We keep hearing the same thing from airports and big stations: they can't staff the night floor crew, and they want a driverless machine that sweeps, scrubs and dries the hall in one pass. They'd own the machines and pay for every repair. So the night crew should be able to change whatever wears on the floor on the spot, without tools, and one person must be able to push a dead robot out of the way. Plan on 300 a year.

It has to get through 1.2 m gates and into a 1.5 m deep lift, stay under 1.4 m high on the move so people can see over it, and weigh no more than 450 kg with its water in. Ramps go up to 10%. I want a scrubbed path of at least 600 mm, 4 km/h, 3 hours on a charge and 80 litres of clean water. Floors are hard and wet, with detergent about. Passengers will be around, so it must slow down near them and stop when it's touched, and no single fault may defeat the stop.

The dock exists already. It charges 25.6 V packs at 60 A through two sprung contacts, 262 and 302 mm above the floor on the centreline, each 20 mm wide and 12 mm high, pushing 50 N together. The robot will land within 25 mm sideways and 5 mm in height. The water pipe comes in at 748 mm. We'd like to sell at about €40,000, so parts and labour should stay near €16,000. We're a sheet-metal and welding shop: two fitters build each machine by hand, and there's €120,000 for all the tooling of the covers and tanks together.

# The design

**What the hall asks of the machine**

1. **Mass and ramp.** I estimate 280 kg dry, so 360 kg with 80 kg of water. I size the drive at the 450 kg limit: 450 × 9.81 × 0.1 = 441 N for the ramp, plus 2% rolling resistance, 88 N, makes 529 N.

2. **Energy.** Work draws about 69 A: rollers 24, fan 23, wheels 8, computer and sensors 6, and the rest small. A 25.6 V, 230 Ah lithium iron phosphate pack gives 230 / 69 = 3.3 h.

**Three wheels, driven at the back**

3. **Two driven wheels and a castor.** Three wheels always touch the floor, and the robot turns on the spot. One steered drive wheel would need 529 × 0.125 = 66 N m and a steering axis. Split over two 250 mm wheels it is 33 N m each, within the 40 N m of a bought 500 W, 30:1 unit. At 100 rpm the wheels give 1.31 m/s.

4. **Axle.** I take 1.5 kN per rear wheel. The tyre's middle lies 52.5 mm outside the outer of two 6205 bearings, which are 35 mm apart, so the outer one carries 1.5 × 87.5 / 35 = 3.75 kN. At a rating of 14 kN that is 52 million turns, about 8,700 h. A 1 kN sideways knock at the floor adds 125 N m, so the 25 mm shaft sees 203,750 / 1,534 = 133 MPa in bending, and the outer bearing 7.3 kN. That is too close to its static 7.8 kN for a guessed knock: larger bearings, such as 6305 at 11.6 kN, must replace the pair. The 20 mm gearbox end, cut 3.5 mm deep for its key, sees about 91 MPa in torsion at the 80 N m peak. Just under the frame rail the knock would put (1,500 × 101 + 1,000 × 300) / 1,387 = 326 MPa in the 8 mm bracket alone, so two gussets stiffen each one, which leaves 451,500 / 11,260 = 40 MPa.

5. **Tipping.** A single castor leaves the front corners unsupported. Two steel posts end 32 mm above the floor there.

**Sweeping and scrubbing in one deck**

6. **Rollers, not discs.** Two 320 mm discs would scrub 600 mm, but they don't collect litter. With a sweeping roller ahead they need over 420 mm of length. Two counter-rotating 100 mm rollers throw litter through a 26 mm throat into a drawer, all within 323 mm. The bristles cover 674 mm.

7. **Roller drive.** A 370 W, 1,750 rpm motor on 25 and 48 mm pulleys gives 3.7 N m at 910 rpm. The deck weighs about 32 kg; at a friction of 0.35 each roller needs 314 × 0.35 × 0.05 / 2 = 2.7 N m. There is one belt on each side, so each roller has a free end with a door under one knob.

8. **Side brushes.** Two 330 mm brushes sweep inward from a width of 1,040 mm. Each gearmotor gives 4.5 N m. With its relief spring broken, a 4 kg unit on the dry floor ahead of the spray needs 39 × 0.5 × 0.16 = 3.1 N m.

**Lifting without pressing**

9. **Parallel arms and pull-only actuators.** Deck and squeegee hang on the same 210 mm arms and use the same 750 N actuator. Lowered, they float on their own weight and follow wear; an actuator that pushed would need force control. The deck needs 314 N. The squeegee's actuator slopes: at the lowest point its rod moves only 0.37 mm for each millimetre of lift, so 20 kg needs at most 196 / 0.37 = 530 N.

10. **Squeegee.** It swings 25° each way on a pin 140 mm ahead of the axle, so it follows the machine through turns. The rear blade spans 866 mm, wider than the scrubbed path. I allow 300 N of drag at worst. The bar sits in open slots and pulls out if it snags.

**Water that drains by gravity**

11. **Tank places.** The clean tank sits low over the drive axle. The recovery tank sits over the battery with its outlet at 635 mm, so it empties through a hose without a pump. Down where the clean tank sits, it could drain only into a floor gully or a low pan.

12. **Suction.** The fan pulls up to 17 kPa, which puts 0.448 × 0.628 × 17,000 = 4.8 kN on the recovery tank's roof. Flutes, two moulded columns and a collar round the mouth stiffen it. Its stress, buckling and creep are still to be worked out.

13. **Lidar mast.** A column through the clean tank lets a steel post carry the lidar and console from the chassis, not from the covers.

**Stopping among passengers**

14. **Slow first, then touch.** From full speed on a wet floor braking alone takes 1.31² / (2 × 1.8) = 0.48 m, which no bumper can absorb. A flat safety lidar and a camera that looks down cut the speed to 0.1 m/s. From there, on a level wet floor, it stops in 6 mm of reaction and 2.8 mm of braking. The bumper trips after 2 mm and has 18 mm left before the welded guard takes over.

15. **Stop circuit.** A two-channel controller drops two contactors in series and removes the drivers' torque; spring brakes then close. A hand lever opens both brakes for pushing.

**Making it on this tooling budget**

- *Chassis:* S235 tube, sawn, and plate, laser-cut, MIG-welded and painted. This is the shop's own trade. The 40 × 40 × 4 rails see 2,207 × 745 / 4 / 6,297 = 65 MPa with the full mass at mid-span and the castor swung forward.
- *Deck, arms and squeegee:* mostly stainless 304, laser-cut, folded or rolled and welded, because they live in detergent.
- *Large covers:* 4 mm ABS, vacuum-formed and routed. Injection tools for a hood and rear shell would use up the €120,000. Forming needs sloped walls and seams cut afterwards.
- *Tanks and lower body:* 6 mm polyethylene, rotomoulded. Inserts sit in blind pockets, so no screw passes a wet wall.
- *Small covers, belt guards, basket:* injection-moulded with draft; these tools are small.
- *Shafts, carriers, pulleys:* turned. *Wheels:* gravity die-cast and turned.
- *Bought:* drives, actuators, battery, fan, pumps, sensors, brushes, castors, bearings and hoses.

**Cables and hoses**

A loom runs along each flank and none runs outside; moving units get slack loops. The 38 mm suction hose swings in a 200 × 60 mm lined slot in the floor and slides through a grommet in the upper deck.

**Order of assembly**

1. Weld and paint the chassis.
2. Fit sensors, bumper, castor and yoke.
3. Build the scrub deck on the bench and hang it; add side brushes, squeegee arms and drives.
4. Fit floor electrics, water parts, clean tank, upper deck and recovery tank.
5. Lower the body over them; add fan, electronics and console.
6. Fit rear shell, hood and nose, then slide the battery in through the right hatch.
7. Fit skirts, hatches, wheels, squeegee bar and litter drawer.

**Check against the brief**

- 1.2 m gate: met without safety edges. 1,040 mm straight, 1,143 mm swept with the squeegee swung fully to both sides. That leaves 57 mm for the edges on both its ends, to be checked.
- 1.5 m lift: met, about 1,325 mm straight and 1,363 mm with the squeegee fully swung, which leaves 137 mm for the tail's safety edge. Height on the move: met, 1,233 mm, or 1,331 mm with the taller tanks.
- 450 kg: met on estimate, 360 kg; to be weighed.
- 10% ramp: torque met with deck and squeegee raised, 33 of 40 N m. With 300 N of squeegee drag it is 52 N m, which the drives give only for seconds. Grip on a wet ramp is to be tested.
- 600 mm path: met, 674 mm. 4 km/h: met, 4.7 km/h.
- 3 h: 3.3 h on estimate when new, to be tested. It falls to 3 h at about 90% of capacity. A steady 300 N of squeegee drag would raise the wheels' 8 A to about 21 A and leave 230 / 82 = 2.8 h. For that, and for ageing, the pack must exceed 3 × 82 = 246 Ah.
- 80 litres: **missed**. The tank holds about 77 litres to the brim and 67 at its full switch. At the pump's full 3 l/min that lasts 22 minutes at most, so long runs need throttling, or a refill at the dock and someone to empty the recovery tank. The clean tank must be 13 litres / 0.324 m² = 40 mm taller. The recovery tank takes only about 0.253 m² × 257 mm = 65 litres to its own full switch, so it must be 15 litres / 0.26 m² = 58 mm taller; together they lift the top to 1,331 mm.
- Tool-free wear parts: **partly missed**. Rollers, squeegee bar, blades and side brushes come off by hand, but the wheels need a spanner. Hex screws would call for a key at the blades and side brushes, so thumb screws hold the blades, and a star knob each side brush. The knob's locking patch wears, so each new brush comes with a new knob. For the buyer: may the wheels stay a workshop job?
- Pushing it dead: **missed** if it dies at work or on a ramp, otherwise to be tested. Rolling takes 88 N, plus gearbox drag. If it dies at work, the deck, squeegee and side brushes stay down and drag too: up to 88 + 110 + 300 + 2 × 39 × 0.5 = 537 N, too much for one person. The squeegee bar comes off by hand; the deck needs a hand lift that works without power. That leaves 88 + 39 = 127 N plus gearbox drag, to be tested. A 10% ramp adds 441 N, and the lever must close the brakes when let go, or the robot rolls away. For the buyer: may a tow clear the ramps?
- Slowing: designed for, to be tested. Single fault: **missed** at the brakes, otherwise designed for, to be tested. One failed brake leaves 1.8 / 2 = 0.9 m/s², less than the 0.98 of a 10% ramp, so each wheel needs a second brake. The lever left open disables both, so it needs a switch that keeps the contactors open. At the bumper's corners a knock moves only one switch, so each switch has two monitored outputs, one on each channel: if one fails, the other still stops the robot.
- Stopping on touch: **partly missed**. Only the nose has a bumper, a bar 125 mm above the floor. Flanks and tail have ultrasonic sensors but no contact switch, and it backs at no more than 0.1 m/s. Down a wet 10% ramp a stop from 0.15 m/s would take 9 + 0.15² / (2 × 0.82) = 9 + 14 = 23 mm, more than the bumper's 18 mm. So the controller holds creep speed to 0.1 m/s, for 6 + 6.1 = 12 mm, which leaves room for less grip. When it turns on the spot the nose swings up to 2.4 times as far as the wheels roll, so they run at half that speed, for 2.4 × (3 + 1.5) = 11 mm. The bumper slides only backward, so its ends, the nose above it, the flanks and the tail, squeegee included, need safety edges that yield 18 mm too.
- Dock: contacts met, 12 + 2 × 5 = 22 of 25 mm in height and 20 + 2 × 25 = 70 of 96 mm sideways. Pipe height met at the port, 748 mm, but the coupling behind it lies 10 mm lower and slopes 15°; for the buyer: does the pipe fit it and give 25 mm sideways and 10 + 5 = 15 mm downward? The strips may give about 2 mm under 50 N, an estimate to be tested.
- Yearly 300: the processes suit it.
- €16,000 and €120,000: not costed; parts, hours and tools must be priced before release. Formed covers, rotomoulded tanks and shared arms and actuators serve them.
- Weak spots: the litter drawer holds only about 3 litres, the clip on the fan elbow is hard to reach, and side-brush current is read only within the battery's total.

**Open points, not yet in the model that follows**

- Holding up its release: safety edges, deck hand lift, taller tanks, larger axle bearings, second brakes, self-closing lever with its switch, larger pack.

design.py (build123d, millimetres) builds the pieces and their assembly, and ends with product, the parts list, where each made piece names the folder of its shop programs. Part 1 of 6:

FILE: design.py
"""Autonomous sweeper and scrubber-dryer. The origin is on the floor under the rear axle; the nose points to -x, the left side is -y."""

import functools
import math

from build123d import *


UP, DOWN, AHEAD, BACK = (0, 0, 1), (0, 0, -1), (-1, 0, 0), (1, 0, 0)
LEFT, RIGHT = SIDES = (-1, 1)
ON, UNDER = (Align.CENTER, Align.CENTER, Align.MIN), (Align.CENTER, Align.CENTER, Align.MAX)
HERE = [Location()]
CLEAR = {3: 3.4, 4: 4.5, 5: 5.5, 6: 6.6, 8: 9, 10: 11}  # ISO 273 clearance holes
PITCH = {3: 0.5, 4: 0.7, 5: 0.8, 6: 1, 8: 1.25, 10: 1.5}
RIVET_NUTS = {5: (7, 4.3, 9.8), 6: (9, 5, 11.5), 8: (11, 5.5, 13.5)}  # hole, start and end of the thread once set
NUT_HOLE = {d: sizes[0] for d, sizes in RIVET_NUTS.items()}

# Body and dome
NOSE_X, TAIL_X, HALF_W = -880, 384, 415
END_R, NOSE_CORNER_R, TAIL_CORNER_R = 1500, 130, 158
BELT_Z, CROWN_Z = 620, 1076  # colour joint, top of the dome
CROWN_FRONT_X, CROWN_REAR_X = -350, -50
DOME_FRONT, DOME_REAR, DOME_SIDE = (2.5, 0.08), (2.9, 0.09), (3.9, 0.05)  # fullness and lean of each slope
DOME_ROUNDING = 0.4  # how far the plan has become an ellipse at the crown
DOME_RINGS, RING_POINTS = (-9, -2, 4, 11, 18, 25, 32, 39, 46, 53, 60, 66, 72, 78, 83), 80
SHELL, UNDERLAP, GAP = 4, 4.2, 1.5  # formed wall; the rear shell lies this far under the side panels; seams
WALL, DRAFT = 3, 1  # of the injection mouldings
GLUE = 0.1
SEAM_TILT = 35  # the curved seams are routed from this far above the side
HOOD_SEAM = [(-392, 236), (-381, 272), (-349, 351), (-299, 426), (-210, 535), (-136, 616), (-88, 669), (-44, 719), (-15, 752)]
PANEL_SEAM = [(-202, 252), (-184, 272), (-104, 351), (-6, 439), (83, 506), (173, 574), (226, 630), (256, 676)]
LAP_X = -380  # the rear shell laps under the hood from here
RIDGE_W, RIDGE_BACK, RIDGE_FALL, RIDGE_SINK = 70, 10, 2.3, (2.5, 2.5, 2.4, 2.4, 5)  # the slanted step behind the side panel fades upward
RAMP_W, RAMP_RISE = 45, (2.5, 2.5, 2.4, 2, -1.5)  # ahead of the side panel the hood rises to the seam in a narrow facet that fades upward
PANEL_SCREWS = [(-360, 286), (-297, 395), (-219, 497), (-62, 676), (-112, 369), (-20, 450), (178, 622)]
SHELL_SCREW, TAIL_KNOB, LUG_W, LUG_FOOT = (-194, 288), (200, 640), 30, 24  # one screw of each panel and two knobs hold the rear shell on its lugs
LID_X, LID_HALF, LID_CORNER_R, LID_GAP = (-612, -228), 292, 120, 12
LID_AXIS, LID_HINGE_Y, LID_OPEN, LID_FOOT_X, LID_GRIP_X = (-232, 1061), 70, 80, -570, -480
CONSOLE_Z, CONSOLE_FOOT_Z, CONSOLE_DRAFT, CONSOLE_EDGE_R = 1084, 868, 3, 14
CONSOLE_PLAN = [(-213, 150), (-90, 222), (60, 245), (200, 238), (283, 195), (300, 0)]
CONSOLE_ROOM = (2, 3, 5, 9, 14, 13)  # how much wider the shells are cut at each corner of the plan
CONSOLE_SLOPE = [(40, CONSOLE_Z), (200, 1050), (320, 952)]
SCREEN_Y, SCREEN, GRIP_Y = -45, (124, 190), 130
SPINE_DEPTH, RIB_X, DASH, NUT_ROOM = 60, 62, (-70, 66, 215), 36  # a spine from the mast carries two ribs and a plate under the screen's facet
LIDAR_X, LIDAR_D, PEDESTAL_Z, LIDAR_Z = -95, 103, 1172, 1233
PEDESTAL_ROWS = [(0, 156, 202), (12, 149, 184), (44, 141, 160), (PEDESTAL_Z - CONSOLE_Z, 134, 136)]  # height, length, width
PEDESTAL_X, LIDAR_SINK, INSERT_L = LIDAR_X + 6, 12, 10
NOSE_PANEL, NOSE_PANEL_TOP = ((787, 102), (903, 26)), 30  # height and radius of the teardrop's foot and shoulders; half its flat top
NOSE_CAMERA_Z, FILL_PORT_Z, FILL_PORT, PORT_SLITS = (900, 830), 748, (116, 58), (90, 36)
PORT_FLAP, FUNNEL_L, COUPLING_D = (1.2, 2), 40, 20  # depth and thickness of the flap; a funnel behind it leads the dock's pipe into a coupling
BROW, BROW_TILT, BROW_FLARE = 11, 14, 22  # the lower camera's brow stands out and looks down
CAMERA = (22, 62, 16)
POD_AT, POD_RADII, POD_SINK, POD_TILT = (-45, 924), (125, 70, 88), 31, 26  # the camera blister: an ellipsoid sunk in the side panel
POD_FACE, POD_SPLAY, POD_CAMERA = 45, 50, 35  # its flat front, and the window's place up that face
HANDLE_FEET, HANDLE_D, HANDLE_RISE, HANDLE_BEND_R = ((59, 287), (177, 276)), 12, 38, 20
RECESS_AT, RECESS_W, RECESS_Z, RECESS_DEPTH = (203, -257), 84, (583, 925), 58  # hose recess in the left rear corner
BODY_Z, BODY_WALL, BODY_STEP, BODY_EDGE_R, BODY_FLANGE = (160, 618), 6, 8, 10, 45
BODY_CREASE, CREASE_W = [(-378, 150), (-290, 442), (-167, 640)], 42
FLANGE_NOTCH = 132  # the flange is cut away for the hose recess so far from the corner's centre
NOSE_SEAM_X, NOSE_COVER_Z = -680, (205, 616)
HATCH_REAR_X, HATCH_Z, HATCH_CORNER, FINGER_X = -289, 379, (32, 62), -620
SKIRT_Z, SKIRT_REAR_X, ARCH_R = (110, 284), -83, 140
STRIP_Z, STRIP_H, STRIP_T, STRIP_WRAP, STRIP_END_R = 558, 28, 3, 58, 10  # the light strip runs this many degrees round the corners
NOSE_POCKETS = [(236, 92, 456, 14, 34), (104, 72, 622, 8, 24)]  # width, height, middle, depth, corner; the upper one is the grip under the hood
CONTACT_Z, CONTACT, LUG_SCREW_Y, LUG_BARREL_Y = (262, 302), (96, 25), -6, 8
DOCK_BOSS_Y = 40  # two bosses inside the nose cover pass the dock's push on the strips to the edge of the floor plate
SONAR_D, SONAR_L, SONAR_PITCH, NOSE_SONAR, FLANK_SONAR, PANEL_SONAR = 18, 14, 24, (170, 491), (-706, 497), (-268, 646)
BEZEL, BEZEL_T, REAR_SONAR = (62, 36), 3, (200, 700)
TAIL_SONAR, TAIL_SONAR_D, TAIL_SONAR_L = (170, 491), SONAR_D + 0.5, 12  # they look for obstacles while it backs out of the dock
DOCK_RECEIVER_Z = 362
NOSE_SCREWS, SKIRT_SCREWS = [(-697, 415), (-697, 270)], [(-605, 270), (-222, 270)]
BODY_BOSS = (-640, 312)  # screwed to the sill, it holds the strip under each hatch
HATCH_MAGNETS = [(-663, 405), (-663, 585), (-320, 470), (-320, 585)]
HOOD_FEET, FOOT_REACH, FOOT_LEAN = [(-620, 380), (-470, 380)], 31.25, 2.6  # brackets inside the hood, reached through the hatches

# Chassis
PLATE, CHEEK = 3, 6
RAIL, RAIL_WALL, RAIL_Y, RAIL_X = 40, 4, 260, (-800, 300)
CROSS_X = (-780, -620, -140, 170)
FLOOR_Z, DECK_Z, FRAME_INSET = 340, 609, 21  # undersides of the floor and of the upper deck
RAIL_Z, FLOOR_TOP, DECK_TOP, FRAME_HALF = FLOOR_Z - RAIL, FLOOR_Z + PLATE, DECK_Z + PLATE, HALF_W - FRAME_INSET
POST, POST_X, CAP = (60, 30), (-682, -320, 170), 8
POST_Y = FRAME_HALF - POST[1] / 2
SILL_X, SILL_Z = (-712, -200), 255
BEAM, BEAM_WALL, LIFT_BEAM_X = 25, 2, -365.5  # two beams carry the upper deck, one the deck's actuator
MAST_CAP, MAST_HOLES = (76, 56), (30, 20)  # a post carries the mast down to the floor
CASTOR_X, CASTOR_D, CASTOR_W, CASTOR_H, CASTOR_TRAIL, CASTOR_HOLES = -700, 150, 75, 190, 45, (105, 80)

# Guard and bumper
BAR_D, BAR_WALL, BAR_TURN, BAR_CORNER_R = 25, 2, 10.5, 140
BAR_STRAIGHT = 38  # the bender's clamp needs a straight between two bends
GUARD_Z, GUARD_X, GUARD_RETURN_R = 155, -880, 40
BUMPER_Z, BUMPER_X, BUMPER_CORNER, BUMPER_TRAVEL, BUMPER_ROD_Y = 125, -900, 70, 25, 200  # past 20 mm of travel the welded guard takes the blow
APRON, APRON_REAR_X, GUIDE_X, TIP_POST = 4, -740, (-813, -773), (-767, 355)
APRON_TOP, FLAT_LIDAR_X = GUARD_Z + APRON / 2, -835
GUIDE_BORE, GUIDE_LAND, GUIDE_RELIEF = 12.3, 12, 14  # a short land lets the bumper skew when one corner is struck
GUIDE_DROP = 0.8  # the relief lies lower than the land: its roof keeps the bumper level and the flag off its switch
FLAG, FLAG_NECK, SWITCH_GAP = (32, 8), (18, 12), 1.5  # the flag lies under its switch at rest and leaves it after 2 mm
SWITCH_X, BUMPER_SPRING = GUIDE_X[1] + FLAG_NECK[1] - 1, (19, 23)
SLOT_WALL, SLOT_WALL_T, SLOT_WALL_TOP = [(-812, 36), (-812, 310), (-768, 384)], 2, 215  # it shuts the lidar's slot behind the scanner
FRONT_DROP, REAR_DROP, DROP_L, DROP_TAIL = (-785, 305), (150, 335), 36, 12  # four sensors look straight down, ahead of the castor and behind the wheels

# Wheels and traction. Lengths along an axle count outward from the middle of the robot.
WHEEL_D, RIM_D, TYRE_Y, WHEEL_RIBS, CAP_D = 250, 210, (355, 415), 8, 56
AXLE_Z, AXLE_D, DRIVE_RATIO = WHEEL_D / 2, 25, 30
BRACKET_Y, DRIVE_FLANGE_D, DRIVE_PCD, DRIVE_PILOT_D = (280, 288), 130, 104, 70
AXLE_BEARING_Y, HOUSING_END_Y, HUB_Y = (290, 325), 343, (358, 402)
END_WASHER, SHAFT_FIT, HOUSING_FIT = (51, 5), 0.01, 0.02  # bearing seats are k6 and M7

# Parallel arms and actuators, the same on deck and squeegee
ARM, ARM_DROP, ARM_PITCH, ARM_W, ARM_TUBE_AT, CHEEK_Y = 210, 8, 60, 32, 150, 100
ARM_RUN, ARM_FALL = ARM * math.cos(math.radians(ARM_DROP)), ARM * math.sin(math.radians(ARM_DROP))
ARM_Y, ARM_FLOAT = CHEEK_Y + CHEEK + 1.1, 3  # the left link locates each arm; the right one floats so far either way on longer pivots
PIN_D, EYE_W, LUG_H, LUG_R, ACTUATOR_SHUT = 10, 27, 24, 14, 255
LUG_Y, DECK_STROKE, SQUEEGEE_STROKE = EYE_W / 2 + 0.5, 58, 27
DECK_SINK, SQUEEGEE_SINK = 12, 9  # further stroke as bristles and blades bend and wear, and the floor dips

# Scrub deck
ROLLER_D, ROLLER_CORE_D, ROLLER_X, SIDE_PLATE_Y = 100, 56, (-339, -237), (345, 350)
ROLLER_Z, SHROUD_X, SHROUD_TOP, SHROUD_LIP = ROLLER_D / 2, (-399, -128), 129, 38  # litter flies through 26 mm over the rear roller
ROLLER_HALF, ROLLER_BORE_Y, ROLLER_FLOAT, ROLLER_SPRING = 340, 306, 6, (5.6, 7.6, 24)  # a spring in the idler stub holds each roller against its drive stub
ROLLER_MOTOR, PULLEY_D, BELT_Y, BELT_T = (sum(ROLLER_X) / 2, 182), (25, 48), (369.5, 383.5), 2
BELT_RIBS, RIB_PITCH, RIB_DEPTH, RIB_TIP, RIB_ANGLE = 6, 2.34, 2.2, 0.4, 40  # ISO 9982 profile PJ
DOOR_T, DOOR_ARCH, DOOR_PIN_D, DOOR_FIX = 5, ROLLER_D + 4, 6, (26, 115)  # each roller is drawn out through a door at its idle end: two pins and a knob
DOOR_PIN_HOLE = DOOR_PIN_D - 0.02  # reamed undersize, so that the m6 pins press in
GUARD_WALL, GUARD_GAP, GUARD_TOP, GUARD_EARS = 2.5, 2, 391.5, [(110, 46), (30, -47)]  # the guards end above the steel sides' lower edges
CARRIER_D, CARRIER_PCD = 53, 44
DECK_PIVOT, DECK_ACTUATOR = (-560, 190), (-305, 490)
HOPPER_X, HOPPER_Z, HOPPER_LIP, HOPPER_SHEET = (-184, -88), (20, 88), 80, 1.5  # a drawer that passes the left tyre, with the deck down
HOPPER_BEND_R, HOPPER_PLAY, HOPPER_RAIL, HOPPER_RAIL_X = 3, 1, (20, 2), (-186.5, -88.5)
CATCH, CATCH_AT = (25, 7), (-150, 52)  # a magnet in the right side keeps the hopper in
HOPPER_Y, HOPPER_RAIL_Z = (-SIDE_PLATE_Y[1], SIDE_PLATE_Y[0] - CATCH[1]), HOPPER_Z[0] - HOPPER_RAIL[1] - 0.2
SPRAY_X, SPRAY, SPRAY_HOLES, SPRAY_PITCH, SPRAY_D, TAIL_Y = -385, 16, 12, 56, 1.5, 190
FLAP_X, FLAP_Y, FLAP_TOP, FLAP_SCREWS = (-330, -135), 396, 106, [(-315, 40), (-315, 92)]
FLAP_THUMB, FLAP_PIN, FLAP_SETTING = (-164, 34), (-146, 68), 10  # the left flap is the hopper's front; with the deck up, the thumb screws stay under the skirts

# Side brushes
BRUSH_AT, BRUSH_D, BRUSH_TILT, BRUSH_TUFTS = (-568, 355), 330, 3, 48
BRUSH_PIVOT, BRUSH_STOP_R, BRUSH_LIFT, BRUSH_ARM_Y, SHELF_Z = (-455, 190), 60, 8, 309, (122, 128)
BRUSH_PIVOT_L, ARM_HUB_D, ARM_HUB_BORE = 40, 20, 12  # each arm turns on two bushes, at the ends of a hub
ARM_HUB_L = BRUSH_PIVOT_L - 2 * 1.1  # between the bushes' flanges
BRUSH_SPRING_X, BRUSH_SPRING_Z, BRUSH_STOP_PLAY = -530, (166, FLOOR_Z - LUG_H), 1  # the stop runs clear of its slot's sides
BRUSH_SINK, BRUSH_EYES, BRUSH_RAM_SHUT = 3, [(-600, FLOOR_Z - LUG_H), (-600, 152)], 140  # lowered, each arm floats on its tufts, and sinks so many degrees as they wear

# Squeegee
REAR_ARC, FRONT_ARC = (-110, 512, 57), (-198, 556, 50)  # centre, radius of the blade's seat, half angle
BLADE, STRAP, SQUEEGEE_WALL, BAR_WALL_Z, BAR_TOP = 4, 1.5, 4, (22, 58), 62
FRONT_WALL_ARC, CASTOR_SETTING = (*FRONT_ARC[:2], FRONT_ARC[2] - 1), 6  # the castors can be set this far up to bend the blades
END_ROLLER, END_ROLLER_D, BAR_CASTOR, BAR_KNOB = (195, 430), 80, (350, 292), (365, 125)
STUB_X, STUB_TILT, STUB_L, HOSE_BORE = 380, 25, 62, 38
SWING_X, SWING, YOKE_Z, YOKE_PIVOT = CROSS_X[2], 25, (282, 294), (75, 191)
SWING_PIN_D, YOKE_HUB_D, YOKE_BUSH = 30, 50, (34, 26, 42, 2)  # the bush's outside, length, flange and its thickness
YOKE_HUB_Z = (YOKE_Z[1] - 76, YOKE_Z[1] + 0.3)
SQUEEGEE_ACTUATOR_X, SWING_SPRING, SWING_WIRE = (15, 285), (-215, 18, YOKE_Z[1] + 4), (3.5, 24)

# Tanks, supply and electronics
TANK_WALL, TANK_R = 6, 25
FLUTE_R, FLUTE_DEPTH, FLUTE_EDGE_R, FLUTE_X, FLUTE_Y = 34, 22, 10, (-560, -450), (-185, 0, 185)  # they stiffen the recovery tank against 17 kPa of suction
SMALL_NECK, LARGE_NECK, SEAL_WALL, SEAL_LIP = 16, 44, 3, 2
SMALL_HOLE, LARGE_HOLE = SMALL_NECK + 2 * SEAL_WALL, LARGE_NECK + 2 * SEAL_WALL
CLEAN_TANK, CLEAN_MOUNTS = (-240, 250, 355, FLOOR_TOP, 596), [(-110, 310, 0), (110, 310, 0)]  # x, y and the insert's height over the plate
DIRTY_TANK, DIRTY_MOUNTS, DIRTY_CHAMFER = (-700, -240, 320, DECK_TOP, 985), [(-360, 260, 2), (-610, 260, 9)], 105
TANK_POCKET, TANK_INSERT_L, INSERT_THREAD = (12, 15), 14, 12  # knurled inserts are melted into blind, moulded pockets: no fastener passes a wet wall
MOUNT_BUSH, MOUNT_SLEEVE_D, MOUNT_WASHER = (20, 26, 5), 10, (22, 2)  # the bush's waist, flange and its height; the rubber lets the tanks grow
MOUTH, PORT_Y, PORT_Z, DRAIN = (-400, 142, 334), 115, 925, (-258, 635)
COLUMN_DRAFT, COLUMN_EDGE_R, MAST_COLUMN_D = 2, 10, 96  # hollow columns are moulded through both tanks
ROOF_COLUMNS, ROOF_COLUMN = (-554, 92), (66, 24)  # two tie the recovery tank's roof to its floor, ahead of the mouth
COLLAR_W, COLLAR_H, COLLAR_R = 49, 22, (8, 4)  # a raised collar stiffens the recovery tank's roof round its mouth
MOUTH_Z = DIRTY_TANK[4] + COLLAR_H
GASKET, GASKET_T, GASKET_GAP = (7, 17), 5, 3.5  # its edges, from the mouth's; the lid lands on four inserts when the foam is squeezed by 30%
TANK_LID_T, TANK_LID_Z, LID_KNOB = 10, MOUTH_Z + GASKET_GAP, (95, 130)
BASKET, BASKET_WALL, BASKET_PLAY, TOOTH = (MOUTH[1] - 4, 100, 130 + COLLAR_H), 2, 2, (18, 12)  # two teeth of the mouth keep the basket in front of the inlet
FALL, GUTTER, PAD = 1.5, 70, (-640, 30, 10)  # its floor falls to a gutter along the back wall; place, width and thickness of the pad under its front
SUMP, SUMP_R = ((-296, -226), 72, (598, 684)), 8  # the gutter ends in a sump that hangs through the deck
FILLER, FILLER_NOTCH, FILLER_INLET = (-272, 272), (-248, 312, 160), (-184, 255)  # the clean tank's filler stands under the lid, in a notch of the recovery tank
FILLER_D, FILLER_Z, FILLER_SCREW_X = 48, DIRTY_TANK[4] + 1 + PLATE, (-402, -360)
BATTERY_X, BATTERY_HALF, BATTERY_H = (-640, -390), 260, 200
RUNNER_X, RUNNER_HALF, BATTERY_Z = (-590, -450), 288, FLOOR_TOP + RAIL  # on two runners it slides out over the right hatch's edge
BATTERY_PLUG, PLUG_SIZE = (-560, -BATTERY_HALF - 16, 480), (52, 24)  # its only outlet, behind the left hatch
CAN_AT, CAN_SIZE, CRADLE_H = (-520, 356), (200, 72, 180), 32  # the detergent stands loose behind the right hatch
LEVER_AT, LEVER_Z, LEVER_THROW, BRAKE_ARM = (-545, -345), 28, 90, (-80, 61)  # a hand lever behind the left hatch draws the arms of both brakes together
WATER_X, WATER_Z, FAN_X, FAN_H = -315, 390, -110, 190
HOSE_X, HOSE_DECK_X, HOSE_WAY, HOSE_SLOT_L = 315, 295, 60, 200  # the suction hose swings in a lined slot of the floor, and slides through a grommet in the upper deck
EXHAUST, EXHAUST_WAY, OVERFLOW_WAY, SPIGOT_L = (95, 30, 149), (290, 180), (270, 301), 40
SILENCER, SILENCER_SPAN, BAFFLE_T = (60, 116, 25), 88, 2  # under the floor the exhaust meets a baffle, and leaves sideways through a ring of foam at 3 m/s
OVERFLOW_D, HOSE_WALL, HOSE_LAP = 25, 3, 24
CONNECTOR_Z, CONNECTOR_BARB = (48, 51), 32  # the drain's connector: its flange, from the rear corner's centre, and the length of each barb
BOX_X, BOX_HALF, BOX_H, BOX_SHEET = (-15, 225), 165, 80, 1.5
BOARD, BOARD_AT, BOARD_HOLES, STANDOFF = (160, 100), (135, -100), (150, 90), 8
PLUG_ROWS = (("supply", "left brush", "pump", "valve", "clean full", "deck lift", "squeegee lift"), ("right brush", "doser", "light", "fan", "clean level", "dirty level", "CAN"))
PLUGS = {name: (19 * (k - 3), 42 * side) for side, row in zip(SIDES, PLUG_ROWS) for k, name in enumerate(row)}  # on the board
CABLE_BEND, LOOM_PITCH = 3.4, 8


# ---- Modelling aids

def seat(at, way=UP, across=None):
    """A place on a face: z points out of the work, so a screw put here has its shank in it."""
    return Location(Plane(origin=at, x_dir=across, z_dir=way))


def flank(side, x=0, z=0, y=0):
    """A seat that looks out of the left or right side, y from the middle."""
    return seat((x, side * y, z), (0, side, 0), BACK)


def moved(seats, dz, flip=False):
    return [s * Pos(0, 0, dz) * Rot(180 * flip, 0, 0) for s in seats]


def circle_of(d, count, z=0, start=45):
    return [Rot(0, 0, start + 360 * k / count) * Pos(d / 2, 0, z) for k in range(count)]


def mirrored(points):
    return [(x, side * y) for x, y in points for side in SIDES]


def bore(d, seats, depth, above=0):
    with Locations(*moved(seats, above)):
        Cylinder(d / 2, depth + above, align=UNDER, mode=Mode.SUBTRACT)


def post(d, seats, length, mode=Mode.ADD):
    with Locations(*seats):
        Cylinder(d / 2, length, align=ON, mode=mode)


def block(xs, ys, zs, mode=Mode.ADD):
    with Locations(tuple(sum(span) / 2 for span in (xs, ys, zs))):
        Box(*(abs(b - a) for a, b in (xs, ys, zs)), mode=mode)


def holes(d, points):
    with Locations(*points):
        Circle(d / 2, mode=Mode.SUBTRACT)


def outline(corners, r=0):
    """A polygon; a corner may carry its own radius as a third number."""
    face = Face(Wire.make_polygon([c[:2] for c in corners]))
    face = face if face.normal_at().Z > 0 else Face(Wire.make_polygon([c[:2] for c in corners[::-1]]))
    for x, y, *own in corners:
        if radius := (own[0] if own else r):
            face = face.fillet_2d(radius, [face.vertices().sort_by_distance((x, y, 0))[0]])
    return face


def folded(line, t, r=None):
    """The section of a bent sheet: line is one face, the metal lies to its left, and every bend has the inside radius r."""
    r, points = r or t, [Vector(*p) for p in line]
    ways = [(b - a).normalized() for a, b in zip(points, points[1:])]
    near, far = [], []
    for p, a, b in zip(points, [ways[0], *ways], [*ways, ways[-1]]):
        q, turn = p + Vector(-a.Y - b.Y, a.X + b.X) * t / (1 + a.dot(b)), a.cross(b).Z
        radii = (0, 0) if abs(turn) < 1e-6 else (r + t, r) if turn > 0 else (r, r + t)
        near.append((p.X, p.Y, radii[0]))
        far.append((q.X, q.Y, radii[1]))
    return outline(near + far[::-1])


def lathe(profile, mode=Mode.ADD):
    """Revolves (diameter, z) corners about z."""
    revolve(Plane.XZ * outline([(d / 2, *rest) for d, *rest in profile]), Axis.Z, mode=mode)


def across(face, y0, y1, mode=Mode.ADD):
    """Extrudes a face drawn in x and z from y0 to y1."""
    extrude(Plane.XZ.offset(-y0) * face, amount=y1 - y0, dir=(0, 1, 0), mode=mode)


def along(face, x0, x1, mode=Mode.ADD):
    """Extrudes a face drawn in y and z from x0 to x1."""
    extrude(Plane.YZ.offset(x0) * face, amount=x1 - x0, dir=BACK, mode=mode)


def upward(face, z0, z1, mode=Mode.ADD):
    extrude(Plane.XY.offset(z0) * face, amount=z1 - z0, dir=UP, mode=mode)


def slot(length, width, at=(0, 0), turn=0):
    with BuildSketch() as shape:
        with Locations(at):
            SlotOverall(length, width, rotation=turn)
    return shape.sketch


def round_pulleys(grow):
    """The outline round both pulleys of a belt, with the roller's at the origin."""
    small, big = (d / 2 + grow for d in PULLEY_D)
    c = (big - small) / BELT_SPAN
    a, b = (Vector(x + r * c, r * math.sqrt(1 - c * c)) for x, r in ((0, big), (BELT_SPAN, small)))
    a2, b2 = Vector(a.X, -a.Y), Vector(b.X, -b.Y)
    return Face(Wire([Edge.make_line(a, b), Edge.make_three_point_arc(b, (BELT_SPAN + small, 0), b2), Edge.make_line(b2, a2), Edge.make_three_point_arc(a2, (-big, 0), a)]))


def sharp_edges(part):
    normals = {}
    for face in part.faces():
        for edge in face.edges():
            normals.setdefault(edge, []).append(face.normal_at(edge @ 0.5))
    return [edge for edge, (a, *others) in normals.items() if any(a.get_angle(b) > 5 for b in others)]


def keyseat(d, width, depth, z, length):
    """DIN 6885 seat in a shaft along z, open toward +x."""
    along(slot(length, width, (0, z), 90), d / 2 - depth, d, Mode.SUBTRACT)


def keyway(d, width, depth, zs):
    block((0, d / 2 + depth), (-width / 2, width / 2), zs, Mode.SUBTRACT)


def pipe(path, d, wall=0, mode=Mode.ADD):
    with BuildSketch(Plane(path @ 0, z_dir=path % 0)) as section:
        Circle(d / 2)
        if wall:
            Circle(d / 2 - wall, mode=Mode.SUBTRACT)
    sweep(section.sketch, path, mode=mode)


def tapped(d, seats, depth, pitch=None, male=False):
    return [{"male": male, "d": d, "pitch": pitch or PITCH[d], "from": tuple(s.position), "to": tuple((s * Pos(0, 0, -depth)).position)} for s in seats]


# ---- The skin

@functools.cache
def plan(inset=0):
    """The body seen from above: two long arcs, two flanks and four round corners."""
    with BuildSketch() as shape:
        Rectangle(2 * END_R, 2 * (HALF_W - inset))
        for centre in (NOSE_X + END_R, TAIL_X - END_R):
            with Locations(Location((centre, 0), 90)):
                Circle(END_R - inset, mode=Mode.INTERSECT)
        fillet([v for v in shape.vertices() if v.X < 0 and abs(v.Y) > HALF_W - inset - 1], NOSE_CORNER_R - inset)
        fillet([v for v in shape.vertices() if v.X > 0 and abs(v.Y) > HALF_W - inset - 1], TAIL_CORNER_R - inset)
    return shape.sketch


@functools.cache
def dome_grid():
    """Rings of points with outward normals, from just under the colour joint to the crown."""
    rim, n = plan().wire(), RING_POINTS
    nose = rim.param_at_point((NOSE_X, 0, 0))
    way = 1 if (rim @ ((nose + 0.1) % 1)).Y < 0 else -1
    middle, reach = (NOSE_X + TAIL_X) / 2, (TAIL_X - NOSE_X) / 2
    unit = [((p.X - middle) / reach, p.Y / HALF_W) for p in (rim @ ((nose + way * k / n) % 1) for k in range(n))]

    def ring(angle):
        c, s = math.cos(math.radians(angle)), math.sin(math.radians(angle))
        h = s / (abs(c) ** 3 + abs(s) ** 3) ** (1 / 3)
        front, rear, side = ((1 - abs(h) ** full) ** (1 / full) * (1 - lean * h) for full, lean in (DOME_FRONT, DOME_REAR, DOME_SIDE))
        x0, x1 = CROWN_FRONT_X + (NOSE_X - CROWN_FRONT_X) * front, CROWN_REAR_X + (TAIL_X - CROWN_REAR_X) * rear
        pull = [1 + DOME_ROUNDING * h**4 * (1 / math.hypot(a, b) - 1) for a, b in unit]
        return [Vector((x0 + x1) / 2 + (x1 - x0) / 2 * a * k, HALF_W * side * b * k, BELT_Z + (CROWN_Z - BELT_Z) * h) for (a, b), k in zip(unit, pull)]

    rings = [(ring(angle), ring(angle + 0.1)) for angle in DOME_RINGS]
    return [[(p, (low[(k + 1) % n] - low[k - 1]).cross(high[k] - p).normalized()) for k, p in enumerate(low)] for low, high in rings]


@functools.cache
def dome(inset=0):
    """The white dome as one solid, or the room that lies inset inside it."""
    grid = dome_grid()
    rings = [[p - normal * inset for p, normal in ring] for ring in grid]
    for k, z in ((0, grid[0][0][0].Z - inset / 2), (-1, grid[-1][0][0].Z - inset)):
        rings[k] = [Vector(p.X, p.Y, z) for p in rings[k]]
    return Solid.make_loft([Wire([Edge.make_spline(ring, periodic=True, parameters=list(range(RING_POINTS + 1)))]) for ring in rings])


def on_dome(point, way, inset=0):
    """The seat where a line through point leaves the dome toward way."""
    p, normal = dome(inset).find_intersection_points(Axis(Vector(point) + Vector(way) * 1500, -Vector(way)))[0]
    return seat(p, normal if normal.dot(Vector(way)) > 0 else -normal)


def way_of(place):
    return Plane(place).z_dir


def seam_frame(side):
    """Upward direction and outward direction of the view in which the seams are drawn."""
    c, s = math.cos(math.radians(SEAM_TILT)), math.sin(math.radians(SEAM_TILT))
    return Vector(0, -side * s, c), Vector(0, side * c, s)


def seam_point(side, x, v, out=0):
    rise, way = seam_frame(side)
    return Vector(x, 0, 0) + rise * v + way * out


def on_seam(side, x, v):
    return on_dome(seam_point(side, x, v), seam_frame(side)[1])


def seam_prism(side, *runs):
    """What a router takes or leaves inside a closed line of splines, seen along the seam direction."""
    runs = [[seam_point(side, x, v, 560) for x, v in run] for run in runs]
    edges = [Edge.make_spline(run) for run in runs if len(run) > 1] + [Edge.make_line(a[-1], b[0]) for a, b in zip(runs, runs[1:] + runs[:1])]
    return Solid.extrude(Face(Wire(edges)), seam_frame(side)[1] * 340)


def hood_seam(shift):
    return [(x + shift, v - shift) for x, v in HOOD_SEAM]


def both_halves(half):
    return [(x, -y, *r) for x, y, *r in half] + [p for p in half[::-1] if p[1]]


def console_opening():
    """Half the outline that the shells leave free round the console."""
    middle = Vector(CONSOLE_SLOPE[0][0], 0)
    return [tuple(Vector(x, y) + (Vector(x, y) - middle).normalized() * room)[:2] for (x, y), room in zip(CONSOLE_PLAN, CONSOLE_ROOM)]


def hood_opening():
    """The lid's and the console's place, in one cut."""
    half, rear, console = LID_HALF + GAP, LID_X[1] + LID_GAP, console_opening()
    return outline(both_halves([(LID_X[0] - GAP, half, LID_CORNER_R + GAP), (rear, half, 8), (rear, console[0][1], 0), (*console[1], 60), (*console[2], 8)]))


def rear_opening():
    console = console_opening()
    return outline(both_halves([(LID_X[0], console[1][1], 8), *[(*p, 60) for p in console[1:]]]))


def lid_room():
    return outline(both_halves([(NOSE_X, LID_HALF + GAP), (LID_X[1] + LID_GAP, LID_HALF + GAP)]), 8)


def lid_outline():
    return outline(both_halves([(LID_X[0], LID_HALF, LID_CORNER_R), (LID_X[1], LID_HALF, 8)]))


def teardrop(grow=0):
    (low, big), (high, small) = NOSE_PANEL
    foot, shoulder = Vector(0, low), Vector(NOSE_PANEL_TOP, high)
    lean = math.degrees(math.asin((big - small) / (shoulder - foot).length) - math.atan2(NOSE_PANEL_TOP, high - low))
    a = foot + Vector(big + grow, 0).rotate(Axis.Z, lean)
    b, m, c = (shoulder + Vector(small + grow, 0).rotate(Axis.Z, angle) for angle in (lean, 45 + lean / 2, 90))
    a2, b2, m2, c2 = (Vector(-p.X, p.Y) for p in (a, b, m, c))
    return Face(Wire([Edge.make_line(a, b), Edge.make_three_point_arc(b, m, c), Edge.make_line(c, c2), Edge.make_three_point_arc(c2, m2, b2), Edge.make_line(b2, a2),
                      Edge.make_three_point_arc(a2, (0, low - big - grow), a)]))


RECESS = Location(Plane((*RECESS_AT, 0), x_dir=(1, 1, 0), z_dir=(1, -1, 0)))  # x across, y up, z out of the corner


def recess_outline(grow=0):
    return slot(RECESS_Z[1] - RECESS_Z[0] + 2 * grow, RECESS_W + 2 * grow, (0, sum(RECESS_Z) / 2), 90).face()


def recess_prism(grow=0):
    return Solid.extrude(RECESS * recess_outline(grow), way_of(RECESS) * 200)


def ridge(side, inset):
    """The ramp by which the rear shell rises toward the side panel; it is flat enough to leave the forming tool."""
    sections = []
    for k, sink in enumerate(RIDGE_SINK):
        here, ahead = on_seam(side, *PANEL_SEAM[k]), on_seam(side, *PANEL_SEAM[k + 1])
        normal = way_of(here)
        behind = (ahead.position - here.position).cross(normal).normalized() * -side
        crest, toe = (on_dome(here.position + behind * s, normal) for s in (RIDGE_BACK, RIDGE_BACK + RIDGE_W))
        corners = [(crest, -16, 4.3 + 1.04 * inset), (crest, 0.11 * inset, inset), (toe, 0, RIDGE_FALL + inset)]
        sections.append(Wire.make_polygon([p.position + behind * s - way_of(p) * (depth + sink) for p, s, depth in corners]))
    return Solid.make_loft(sections)


@functools.cache
def rear_dome(inset=0):
    return dome(UNDERLAP + inset).fuse(*(ridge(side, inset) for side in SIDES))


def ramp(side, inset):
    """The hood's facet; behind the seam, where the sheet is routed off, it falls again."""
    sections = []
    for k, rise in enumerate(RAMP_RISE):
        here, above = on_seam(side, *HOOD_SEAM[k]), on_seam(side, *HOOD_SEAM[k + 1])
        normal = way_of(here)
        behind = (above.position - here.position).cross(normal).normalized() * -side
        corners = [(on_dome(here.position + behind * s, normal), depth) for s, depth in ((30, 4), (6, -rise), (-RAMP_W - 20, 4 - rise))]
        sections.append(Wire.make_polygon([p.position - way_of(p) * (depth + inset) for p, depth in corners]))
    return Solid.make_loft(sections)


@functools.cache
def front_dome(inset=0):
    return dome(inset).fuse(*(ramp(side, inset) for side in SIDES))


def console_body(inset=0):
    """A drafted plinth with a flat top and two sloping facets."""
    with BuildPart() as body:
        base = outline(both_halves(CONSOLE_PLAN), 60).outer_wire().offset_2d((CONSOLE_Z - CONSOLE_FOOT_Z + 20) * math.tan(math.radians(CONSOLE_DRAFT)))
        extrude(Plane.XY.offset(CONSOLE_FOOT_Z - 20) * Face(base.offset_2d(-inset) if inset else base), amount=300, dir=UP, taper=CONSOLE_DRAFT)
        (x0, z0), (x1, z1), (x2, z2) = CONSOLE_SLOPE
        side = outline([(-400, 700), (-400, z0), (x0, z0, 100), (x1, z1, 60), (2 * x2 - x1, 2 * z2 - z1), (2 * x2 - x1, 700)])
        across(Face(side.outer_wire().offset_2d(-inset)) if inset else side, -400, 400, Mode.INTERSECT)
        roof = [f for f in body.faces() if f.normal_at().Z > 0.3]
        fillet([e for f in roof for e in f.edges() if sum(e in g.edges() for g in roof) == 1], CONSOLE_EDGE_R - inset)
    return body.part


def nose_body(inset=0, footprint=None):
    """The nose with its shallow pockets, running past the cover's edges."""
    grow, (low, high) = inset * math.sqrt(2), (NOSE_COVER_Z[0] - 15, NOSE_COVER_Z[1] + 15)
    with BuildPart() as body:
        upward(footprint or plan(inset), low - 45, high + 45)
        for width, height, z, depth, corner in NOSE_POCKETS:
            for x, less in ((NOSE_X - 6, -6), (NOSE_X + depth + inset, depth + inset)):
                with BuildSketch(Plane.YZ.offset(x)):
                    with Locations((0, z)):
                        RectangleRounded(width + 2 * (grow - less), height + 2 * (grow - less), corner + grow - less)
            loft(ruled=True, mode=Mode.SUBTRACT)
            nose, floor = (min(body.faces(), key=lambda f: f.distance_to((NOSE_X + x, 0, at))) for x, at in ((inset, z - height), (depth + inset, z)))
            rim = min(nose.inner_wires(), key=lambda w: abs(w.center().Z - z)).edges()
            fillet(floor.edges(), 4 + inset)
            fillet([e for e in body.edges() if any((e @ 0.5 - known @ 0.5).length < 0.01 for known in rim)], 10 - inset)
        across(outline([(NOSE_X - 20, low), (NOSE_X + 300, low - 30), (NOSE_X + 300, high + 30), (NOSE_X - 20, high)]), -500, 500, Mode.INTERSECT)
    return body.part


def body_mould(inset=0):
    """The lower body as it leaves the mould: closed, and wider ahead of the slanted crease."""
    def crease(side, y):
        shift = CREASE_W * (HALF_W - inset - y) / BODY_STEP
        arc = [Vector(x + shift, side * y, z) for x, z in BODY_CREASE]
        ends = [Vector(NOSE_X - 20, side * y, p.Z) for p in (arc[2], arc[0])]
        return Wire([Edge.make_three_point_arc(*arc), Edge.make_line(arc[2], ends[0]), Edge.make_line(*ends), Edge.make_line(ends[1], arc[0])])

    zs, y = (BODY_Z[0] + inset, BODY_Z[1] - inset), HALF_W - inset
    with BuildPart() as body:
        add(Solid.make_loft([crease(LEFT, y + 2), crease(LEFT, y - 22), crease(RIGHT, y - 22), crease(RIGHT, y + 2)], ruled=True))
        upward(plan(inset), *zs, Mode.INTERSECT)
        upward(plan(BODY_STEP + inset), *zs)
        fillet(body.edges().group_by(Axis.Z)[0] + body.edges().group_by(Axis.Z)[-1], BODY_EDGE_R - 0.75 * inset)
    return body.part


def body_window():
    """What is routed out of each flank of the lower body: nose, hatch, finger notch, skirt and wheel arch."""
    x, z, arch_x = HATCH_REAR_X + GAP, HATCH_Z - GAP, SKIRT_REAR_X + GAP
    with BuildSketch() as window:
        add(outline([(NOSE_X - 20, 100), (arch_x, 100), (arch_x, SKIRT_Z[1] + GAP, 10), (NOSE_SEAM_X + 1, SKIRT_Z[1] + GAP), (NOSE_SEAM_X + 1, z),
                     (x - HATCH_CORNER[0], z, 20), (x, z + HATCH_CORNER[1], 40), (x, 660), (NOSE_X - 20, 660)]))
        with Locations((0, AXLE_Z)):
            Circle(ARCH_R)
        with Locations((FINGER_X, z + 8)):
            Circle(26)
    return window.sketch


def tail_window():
    """Room for the swinging suction hose."""
    return outline([(-235, 120), (235, 120), (235, 215, 30), (-235, 215, 30)])


def tank_body(size, chamfer_by=0, inset=0, fall=0):
    x0, x1, half, z0, z1 = size
    lowest, slope = x1 - TANK_R, math.tan(math.radians(fall))
    x0, x1, half, z0, z1, cut = x0 + inset, x1 - inset, half - inset, z0 + inset, z1 - inset, chamfer_by - inset * (2 - math.sqrt(2))
    with BuildPart() as tank:
        across(outline([*((x, z0 + (lowest - x) * slope) for x in (x0, x1)), (x1, z1), *([(x0 + cut, z1), (x0, z1 - cut)] if chamfer_by else [(x0, z1)])]), -half, half)
        fillet(tank.edges(), TANK_R - inset)
    return tank.part


def column(section, z0, z1):
    """The two drafted cores that meet half way up a tank."""
    with BuildPart() as cores:
        for way in (UP, DOWN):
            extrude(Plane((0, 0, (z0 + z1) / 2), x_dir=BACK, z_dir=way) * section, amount=(z1 - z0) / 2 + 10, taper=-COLUMN_DRAFT)
    return cores.part


def insert_bosses(seats, inset):
    """The wall runs unbroken over each insert."""
    d, depth = TANK_POCKET[0] + 2 * inset, TANK_POCKET[1] + inset
    with BuildPart() as boss:
        lathe([(0, 2), (d, 2), (d, -depth, inset), (0, -depth)])
    return [place * boss.part for place in seats]


def pierced_tank(inset=0):
    """The clean tank, with room for the mast's post."""
    cores = column(Face(Wire.make_circle(MAST_COLUMN_D / 2 + inset)), *CLEAN_TANK[3:])
    with BuildPart() as tank:
        add(tank_body(CLEAN_TANK, 0, inset))
        add(Pos(LIDAR_X, 0) * cores, mode=Mode.SUBTRACT)
        fillet(sharp_edges(tank.part), COLUMN_EDGE_R - inset)
        add(insert_bosses(CLEAN_INSERTS, inset), mode=Mode.SUBTRACT)
    return tank.part


def mouth_outline(grow=0):
    x, length, width = MOUTH
    return outline(both_halves([(x + k * (length / 2 + grow), width / 2 + grow) for k in (-1, 1)]), 20 + grow)


def routed_mouth():
    """The mouth with the basket's bay at its left end."""
    (x, length, width), bay = MOUTH, BASKET[1] / 2 + BASKET_PLAY - PORT_Y
    half, tip = length / 2, length / 2 - TOOTH[0]
    edge = [(half, -width / 2, 18), (half, bay, 12), (tip, bay, 4), (tip, bay + TOOTH[1], 4), (half, bay + TOOTH[1], 8), (half, width / 2, 20)]
    return outline([(x + a, *rest) for a, *rest in edge] + [(x - a, *rest) for a, *rest in edge[::-1]])


def fluted_tank(inset=0):
    x0, x1, half, z0, z1 = DIRTY_TANK
    out, d = FLUTE_R - FLUTE_DEPTH, 2 * (FLUTE_R + inset)
    walls = [(x0 - out, y) for y in FLUTE_Y] + [(x1 + out, y) for y in FLUTE_Y[:-1]] + mirrored([(x, half + out) for x in FLUTE_X])
    (a, b), width, (low, high) = SUMP
    cores = column(slot(*(size + 2 * inset for size in ROOF_COLUMN), turn=90).face(), z0, z1)
    with BuildPart() as floor_flute:
        lathe([(0, -inset - x1 + x0), (d + 1, -inset - x1 + x0), (d + 1, inset, d / 2 - 2), (0, inset)])
    with BuildPart() as sump:
        block((a + inset, b - inset), (DRAIN[0] - width / 2 + inset, DRAIN[0] + width / 2 - inset), (low + inset, high - inset))
        fillet(sump.edges(), max(SUMP_R - inset, 3))  # the melt gathers in tight corners
    with BuildPart() as collar:
        upward(mouth_outline(COLLAR_W - inset), z1 - 20, MOUTH_Z - inset)
        fillet(collar.edges().group_by(Axis.Z)[-1], COLLAR_R[0] - inset)
    with BuildPart() as tank:
        add(tank_body(DIRTY_TANK, DIRTY_CHAMFER, inset, FALL))
        bore(d, [seat((x, y, z1 + 10)) for x, y in walls], z1 - z0 + 20)
        bore(FILLER_NOTCH[2] + 2 * inset, [seat((*FILLER_NOTCH[:2], z1 + 10))], z1 - z0 + 20)
        add([Pos(x1 - TANK_R, y, z0) * Rot(0, FALL, 0) * seat((TANK_R - GUTTER, 0, -out), BACK, UP) * floor_flute.part for y in FLUTE_Y], mode=Mode.SUBTRACT)
        add([Pos(x, y) * cores for x, y in mirrored([ROOF_COLUMNS])], mode=Mode.SUBTRACT)
        fillet(sharp_edges(tank.part), FLUTE_EDGE_R - inset)
        add([sump.part, collar.part])
        fillet(sharp_edges(tank.part), COLLAR_R[1] + inset)
        add(insert_bosses(DIRTY_INSERTS, inset), mode=Mode.SUBTRACT)
    return tank.part


# ---- Where things sit

def on_nose(y, z):
    turn = math.asin(y / END_R)
    return seat((NOSE_X + END_R * (1 - math.cos(turn)), y, z), (-math.cos(turn), math.sin(turn), 0))


def on_tail(y, z):
    way = Vector(BACK).rotate(Axis.Z, math.degrees(math.asin(y / END_R)))
    return seat(Vector(TAIL_X - END_R, 0, z) + way * (END_R - BODY_STEP), way)


def level(place):
    """The same seat, with its x level."""
    return seat(place.position, way_of(place), Vector(UP).cross(way_of(place)))


def sonar_pair(*bezels):
    return [bezel * Pos(k * SONAR_PITCH / 2, 0, 0) for bezel in bezels for k in (-1, 1)]


def on_facet(y):
    (x0, z0), (x1, z1) = CONSOLE_SLOPE[:2]
    return seat(((x0 + x1) / 2, y, (z0 + z1) / 2), (z0 - z1, 0, x1 - x0), (x1 - x0, 0, z1 - z0))


def on_floor(points, lift=0):
    return [seat((x, y, FLOOR_TOP + lift)) for x, y in points]

def on_deck(points, lift=0):
    return [seat((x, y, DECK_TOP + lift)) for x, y in points]


def on_flanks(points, y):
    return [flank(side, x, z, y) for side in SIDES for x, z in points]


def pod_frame(side):
    """On the panel under the blister: x stands out of the skin, z runs along it, forward and down."""
    base, tilt = on_dome((POD_AT[0], 0, POD_AT[1]), (0, side, 0)), math.radians(POD_TILT)
    normal, look = way_of(base), Vector(-math.cos(tilt), 0, -math.sin(tilt))
    return seat(base.position, look - normal * look.dot(normal), normal)


def handle_frame(side):
    """The handle's place, half its span, and the splay that sets each leg square on the shell."""
    a, b = (on_dome((x, side * y, 0), UP) for x, y in HANDLE_FEET)
    run = (b.position - a.position).normalized()
    rise = way_of(a) + way_of(b)
    return seat((a.position + b.position) / 2, rise - run * rise.dot(run), run), (b.position - a.position).length / 2, math.asin((way_of(b) - way_of(a)).dot(run) / 2)


def handle_feet(side):
    place, half, splay = handle_frame(side)
    return [place * Pos(end * half, 0, 0) * Rot(0, end * math.degrees(splay), 0) for end in (-1, 1)]


def panel_screws(side):
    return [on_seam(side, x, v) for x, v in PANEL_SCREWS]


def shell_screw(side):
    return on_seam(side, *SHELL_SCREW)


def tail_knob(side):
    return on_dome((0, side * TAIL_KNOB[0], TAIL_KNOB[1]), BACK, UNDERLAP)


def lug_frame(face):
    """On the lower body's flange, under a seat on the rear shell's inner face; y looks outward."""
    return seat((face.position.X, face.position.Y, BODY_Z[1]), UP, way_of(face).cross(Vector(UP)))


def panel_bezel(side):
    return level(on_dome((PANEL_SONAR[0], 0, PANEL_SONAR[1]), (0, side, 0)))


def rear_bezel(side):
    return level(on_dome((0, side * REAR_SONAR[0], REAR_SONAR[1]), BACK, UNDERLAP))


def fill_port():
    return level(on_dome((0, 0, FILL_PORT_Z), AHEAD))


def pod_cable(side):
    return on_dome((POD_AT[0] + 2, 0, POD_AT[1]), (0, side, 0))


def nose_windows():
    """The seats behind the two windows: the upper one lies along the skin, the lower one in its brow."""
    upper, lower = (on_dome((0, 0, z), AHEAD) for z in NOSE_CAMERA_Z)
    ways = way_of(upper), Vector(AHEAD).rotate(Axis.Y, -BROW_TILT)
    return [seat(place.position + way * out, way, way.cross(Vector(0, -1, 0))) for place, way, out in zip((upper, lower), ways, (-WALL - 1, BROW - WALL))]


POD_FRONT = Pos(0, 0, POD_FACE) * Rot(0, POD_SPLAY, 0)
POD_WINDOW = POD_FRONT * Pos(POD_CAMERA, 0, -WALL)


def brush_frame(side):
    return Pos(BRUSH_AT[0], side * BRUSH_AT[1], BRUSH_D / 2 * math.sin(math.radians(BRUSH_TILT))) * Rot(0, -BRUSH_TILT, 0)


def on_arc(arc, r, z, inward=False):
    """Five seats along a squeegee arc."""
    return [Pos(arc[0], 0, z) * Rot(0, 0, k * (arc[2] - 5) / 2) * seat((r, 0, 0), AHEAD if inward else BACK) for k in range(-2, 3)]


def tank_mounts(size, mounts):
    return [seat((x, side * y, size[3] + lift), DOWN) for x, y, lift in mounts for side in SIDES]


def bolt_pair(at, span):
    return [(at[0], at[1] + k * span / 2) for k in (-1, 1)]


NOSE_SONARS = [on_nose(side * NOSE_SONAR[0] + k * SONAR_PITCH / 2, NOSE_SONAR[1]) for side in SIDES for k in (-1, 1)]
FLANK_BEZELS = [seat((FLANK_SONAR[0], side * HALF_W, FLANK_SONAR[1]), (0, side, 0), UP) for side in SIDES]
TAIL_SONARS = [on_tail(side * TAIL_SONAR[0] + k * (SONAR_PITCH / 2 + 2), TAIL_SONAR[1]) for side in SIDES for k in (-1, 1)]
DOCK_RECEIVER = on_nose(0, DOCK_RECEIVER_Z)
DROP_SENSORS = [seat((x, y, z)) for at, z in ((FRONT_DROP, APRON_TOP), (REAR_DROP, RAIL_Z)) for x, y in mirrored([at])]
SKINS = UNDERLAP + SHELL + 0.1  # side panel and rear shell together
LUG_FACES = moved([shell_screw(side) for side in SIDES], -SKINS) + moved([tail_knob(side) for side in SIDES], -SHELL - 0.15)
LUG_FEET = [tuple((lug_frame(face) * Pos(0, -LUG_FOOT)).position)[:2] for face in LUG_FACES]
CONTACT_SCREWS = [seat((NOSE_X + 12, side * 30, z), BACK) for z in CONTACT_Z for side in SIDES]
CABLE_LUGS = [seat((NOSE_X + 8, LUG_SCREW_Y, z), BACK, (0, 1, 0)) for z in CONTACT_Z]  # on the copper itself
STOP_BUTTON, START_BUTTON, ANTENNA = (seat((x, y, CONSOLE_Z)) for x, y in ((-62, -165), (-10, -160), (15, 110)))
KEY_SWITCH = on_facet(-185) * Pos(-42, 0, 0)
DASH_FACE = on_facet(0) * Pos(0, 0, -SHELL - GLUE)
MODE_BUTTONS = [seat((20, y, CONSOLE_Z)) for y in (-125, -90)]
PEDESTAL_SCREWS = [seat((LIDAR_X + x, y, CONSOLE_Z - SHELL - CHEEK), DOWN) for x, y in mirrored([(-29, 29), (29, 29)])]
LIDAR_SCREWS = [seat((LIDAR_X, side * 32, PEDESTAL_Z - LIDAR_SINK - WALL), DOWN) for side in SIDES]
HINGES = [seat((LID_AXIS[0], side * LID_HINGE_Y, LID_AXIS[1]), UP, BACK) for side in SIDES]
HINGE_FACE = CONSOLE_PLAN[0][0] - LID_AXIS[0] - (CONSOLE_Z - LID_AXIS[1]) * math.tan(math.radians(CONSOLE_DRAFT))  # from the pin to the console's front
HINGE_LEAN = Pos(HINGE_FACE, 0, 0) * Rot(0, CONSOLE_DRAFT, 0)
HINGE_WALL_SCREWS = [HINGE_LEAN * seat((-3, side * 14, -34), AHEAD) for side in SIDES]
HINGE_LID_SCREWS = [seat((-26, side * 14, -3), DOWN) for side in SIDES]
RECESS_FLOOR = 92  # from the corner's centre out to the recess's back, at the colour joint
RECESS_SCREW_X = 31
RECESS_SCREWS = [RECESS * Pos(side * RECESS_SCREW_X, DECK_TOP + 22, RECESS_FLOOR) for side in SIDES]
RECESS_FOOT_Z = (RECESS_FLOOR - WALL + CONNECTOR_Z[1]) / 2
RECESS_FOOT = [RECESS * seat((side * RECESS_SCREW_X, DECK_TOP, RECESS_FOOT_Z), (0, 1, 0)) for side in SIDES]
RECESS_BACK = [(700, RECESS_FLOOR), (RECESS_Z[1] + 10, RECESS_FLOOR - RECESS_DEPTH - 12)]  # above the first height its back leans in
RECESS_LEAN = math.degrees(math.atan2(RECESS_BACK[0][1] - RECESS_BACK[1][1], RECESS_BACK[1][0] - RECESS_BACK[0][0]))
HOLDER = Pos(0, *RECESS_BACK[0]) * Rot(-RECESS_LEAN, 0, 0) * Pos(0, 176, 0)  # on that back, behind the hose's cuff
DRAIN_AXIS = RECESS * Pos(0, DRAIN[1], 0)
CONNECTOR_SCREWS = [DRAIN_AXIS * seat((side * RECESS_SCREW_X, 0, CONNECTOR_Z[0]), DOWN) for side in SIDES]
DRIVE_SCREWS = circle_of(DRIVE_PCD, 4, BRACKET_Y[1] + 12)
COVER_SCREWS = circle_of(65, 4, HOUSING_END_Y + 8, 0)
CASTOR_BOLTS = [seat((CASTOR_X + k * CASTOR_HOLES[0] / 2, side * CASTOR_HOLES[1] / 2, CASTOR_H + CHEEK)) for k in (-1, 1) for side in SIDES]
GUIDE_SCREWS = [seat((x, side * BUMPER_ROD_Y, APRON_TOP)) for side in SIDES for x in (GUIDE_X[0] + 10, GUIDE_X[1] - 10)]
BUMPER_SWITCHES = [seat((SWITCH_X, side * BUMPER_ROD_Y, APRON_TOP)) for side in SIDES]
TIP_SCREWS = [seat((x, y, APRON_TOP)) for x, y in mirrored([TIP_POST])]
FLAT_LIDAR_SCREWS = [seat((FLAT_LIDAR_X, side * 18, APRON_TOP - APRON), DOWN) for side in SIDES]
CARRIER_SCREWS = circle_of(CARRIER_PCD, 3, SIDE_PLATE_Y[1] + 13, 0)
ROLLER_MOTOR_SCREWS = circle_of(72, 4, SIDE_PLATE_Y[1])
BRUSH_MOTOR_SCREWS = moved(circle_of(48, 4, SHELF_Z[0]), 0, True)
HOSE_TAILS = [seat((SPRAY_X, side * TAIL_Y, SHROUD_TOP)) for side in SIDES]
SPRAY_SEATS = [seat((SPRAY_X, (k - (SPRAY_HOLES - 1) / 2) * SPRAY_PITCH, SHROUD_TOP - PLATE - SPRAY), DOWN) for k in range(SPRAY_HOLES)]
DRIVEN_ENDS = [seat((x, 0, ROLLER_Z), (0, side, 0), UP) for x, side in zip(ROLLER_X, (RIGHT, LEFT))]  # front roller, rear roller
IDLE_ENDS = [seat((x, 0, ROLLER_Z), (0, side, 0), UP) for x, side in zip(ROLLER_X, (LEFT, RIGHT))]
ROLLER_MOTORS = [flank(side, *ROLLER_MOTOR) for side in (RIGHT, LEFT)]
BELTS = [seat(end.position, way_of(end), motor.position - end.position) for end, motor in zip(DRIVEN_ENDS, ROLLER_MOTORS)]
BELT_SPAN = math.dist(ROLLER_MOTOR, (ROLLER_X[0], ROLLER_Z))
GUARD_SCREWS = [Pos(x, y, SIDE_PLATE_Y[1] + GUARD_WALL) for x, y in GUARD_EARS]
DOOR_KNOB = Pos(DOOR_FIX[1] - ROLLER_Z, 0, SIDE_PLATE_Y[1] + DOOR_T)
DOOR_PINS = [Pos(DOOR_FIX[1] - ROLLER_Z, side * DOOR_FIX[0], SIDE_PLATE_Y[0]) for side in SIDES]
DECK_FIXED = [(DECK_PIVOT[0], DECK_PIVOT[1] + k * ARM_PITCH) for k in (0, 1)]
YOKE_FIXED = [(YOKE_PIVOT[0], YOKE_PIVOT[1] + k * ARM_PITCH) for k in (0, 1)]
DECK_MOVING, CARRIER_MOVING = ([(x + ARM_RUN, z - ARM_FALL) for x, z in fixed] for fixed in (DECK_FIXED, YOKE_FIXED))
DECK_EYES = [DECK_ACTUATOR, (DECK_ACTUATOR[0], SHROUD_TOP + LUG_H)]
SQUEEGEE_EYES = [(SQUEEGEE_ACTUATOR_X[0], YOKE_Z[0] - LUG_H), (SQUEEGEE_ACTUATOR_X[1], BAR_TOP + CHEEK + LUG_H)]
BRUSH_STOP = (BRUSH_PIVOT[0], BRUSH_PIVOT[1] + BRUSH_STOP_R)
STRAP_Z = sum(BAR_WALL_Z) / 2
REAR_STRAP_SCREWS = on_arc(REAR_ARC, REAR_ARC[1] + BLADE + STRAP, STRAP_Z)
FRONT_STRAP_SCREWS = on_arc(FRONT_ARC, FRONT_ARC[1] - BLADE - STRAP, STRAP_Z, True)
STUB = Pos(STUB_X, 0, BAR_TOP) * Rot(0, -STUB_TILT, 0)
BATTERY_FOOT_Y = BATTERY_HALF + 15
BATTERY_FEET = [seat((x, y, BATTERY_Z)) for x, y in mirrored([(x, BATTERY_FOOT_Y) for x in RUNNER_X])]
# Units that stand on two screws: place and distance between the screws
DRIVERS, CONTACTORS, FUSE = [((-735, side * 150), 146) for side in SIDES], [((-822, side * 55), 66) for side in SIDES], ((-818, -165), 96)
STRAINER, VALVE, PUMP = ((-395, -316), 56), ((WATER_X, -203), 44), ((WATER_X, -100), 96)  # the strainer stands in the left hatch
DOSER, FUSE_BLOCK, (PRECHARGE, DIODE) = ((-300, 72), 56), ((-806, 262), 96), [((-752, side * 262), 56) for side in SIDES]
LEVER, CRADLE_SPAN, STRAINER_TAILS = (LEVER_AT, 44), CAN_SIZE[0] + 26, 10
FLOOR_UNITS = [*DRIVERS, *CONTACTORS, FUSE, FUSE_BLOCK, PRECHARGE, DIODE, LEVER, STRAINER, VALVE, PUMP, DOSER]
FLOOR_UNIT_SCREWS = [(CAN_AT[0] + k * CRADLE_SPAN / 2, CAN_AT[1]) for k in (-1, 1)] + [p for unit in FLOOR_UNITS for p in bolt_pair(*unit)]
COMPUTER, CONVERTER, SAFETY_RELAY = ((140, 58), 186), ((25, 80), 116), ((25, -70), 116)
BOX_UNIT_SCREWS = [p for unit in (COMPUTER, CONVERTER, SAFETY_RELAY) for p in bolt_pair(*unit)]
BOARD_SCREWS = [(BOARD_AT[0] + x, BOARD_AT[1] + y) for x, y in mirrored([(k * BOARD_HOLES[0] / 2, BOARD_HOLES[1] / 2) for k in (-1, 1)])]
BOX_SCREWS = mirrored([(BOX_X[0] + 30, BOX_HALF + 14), (BOX_X[1] - 30, BOX_HALF + 14)])
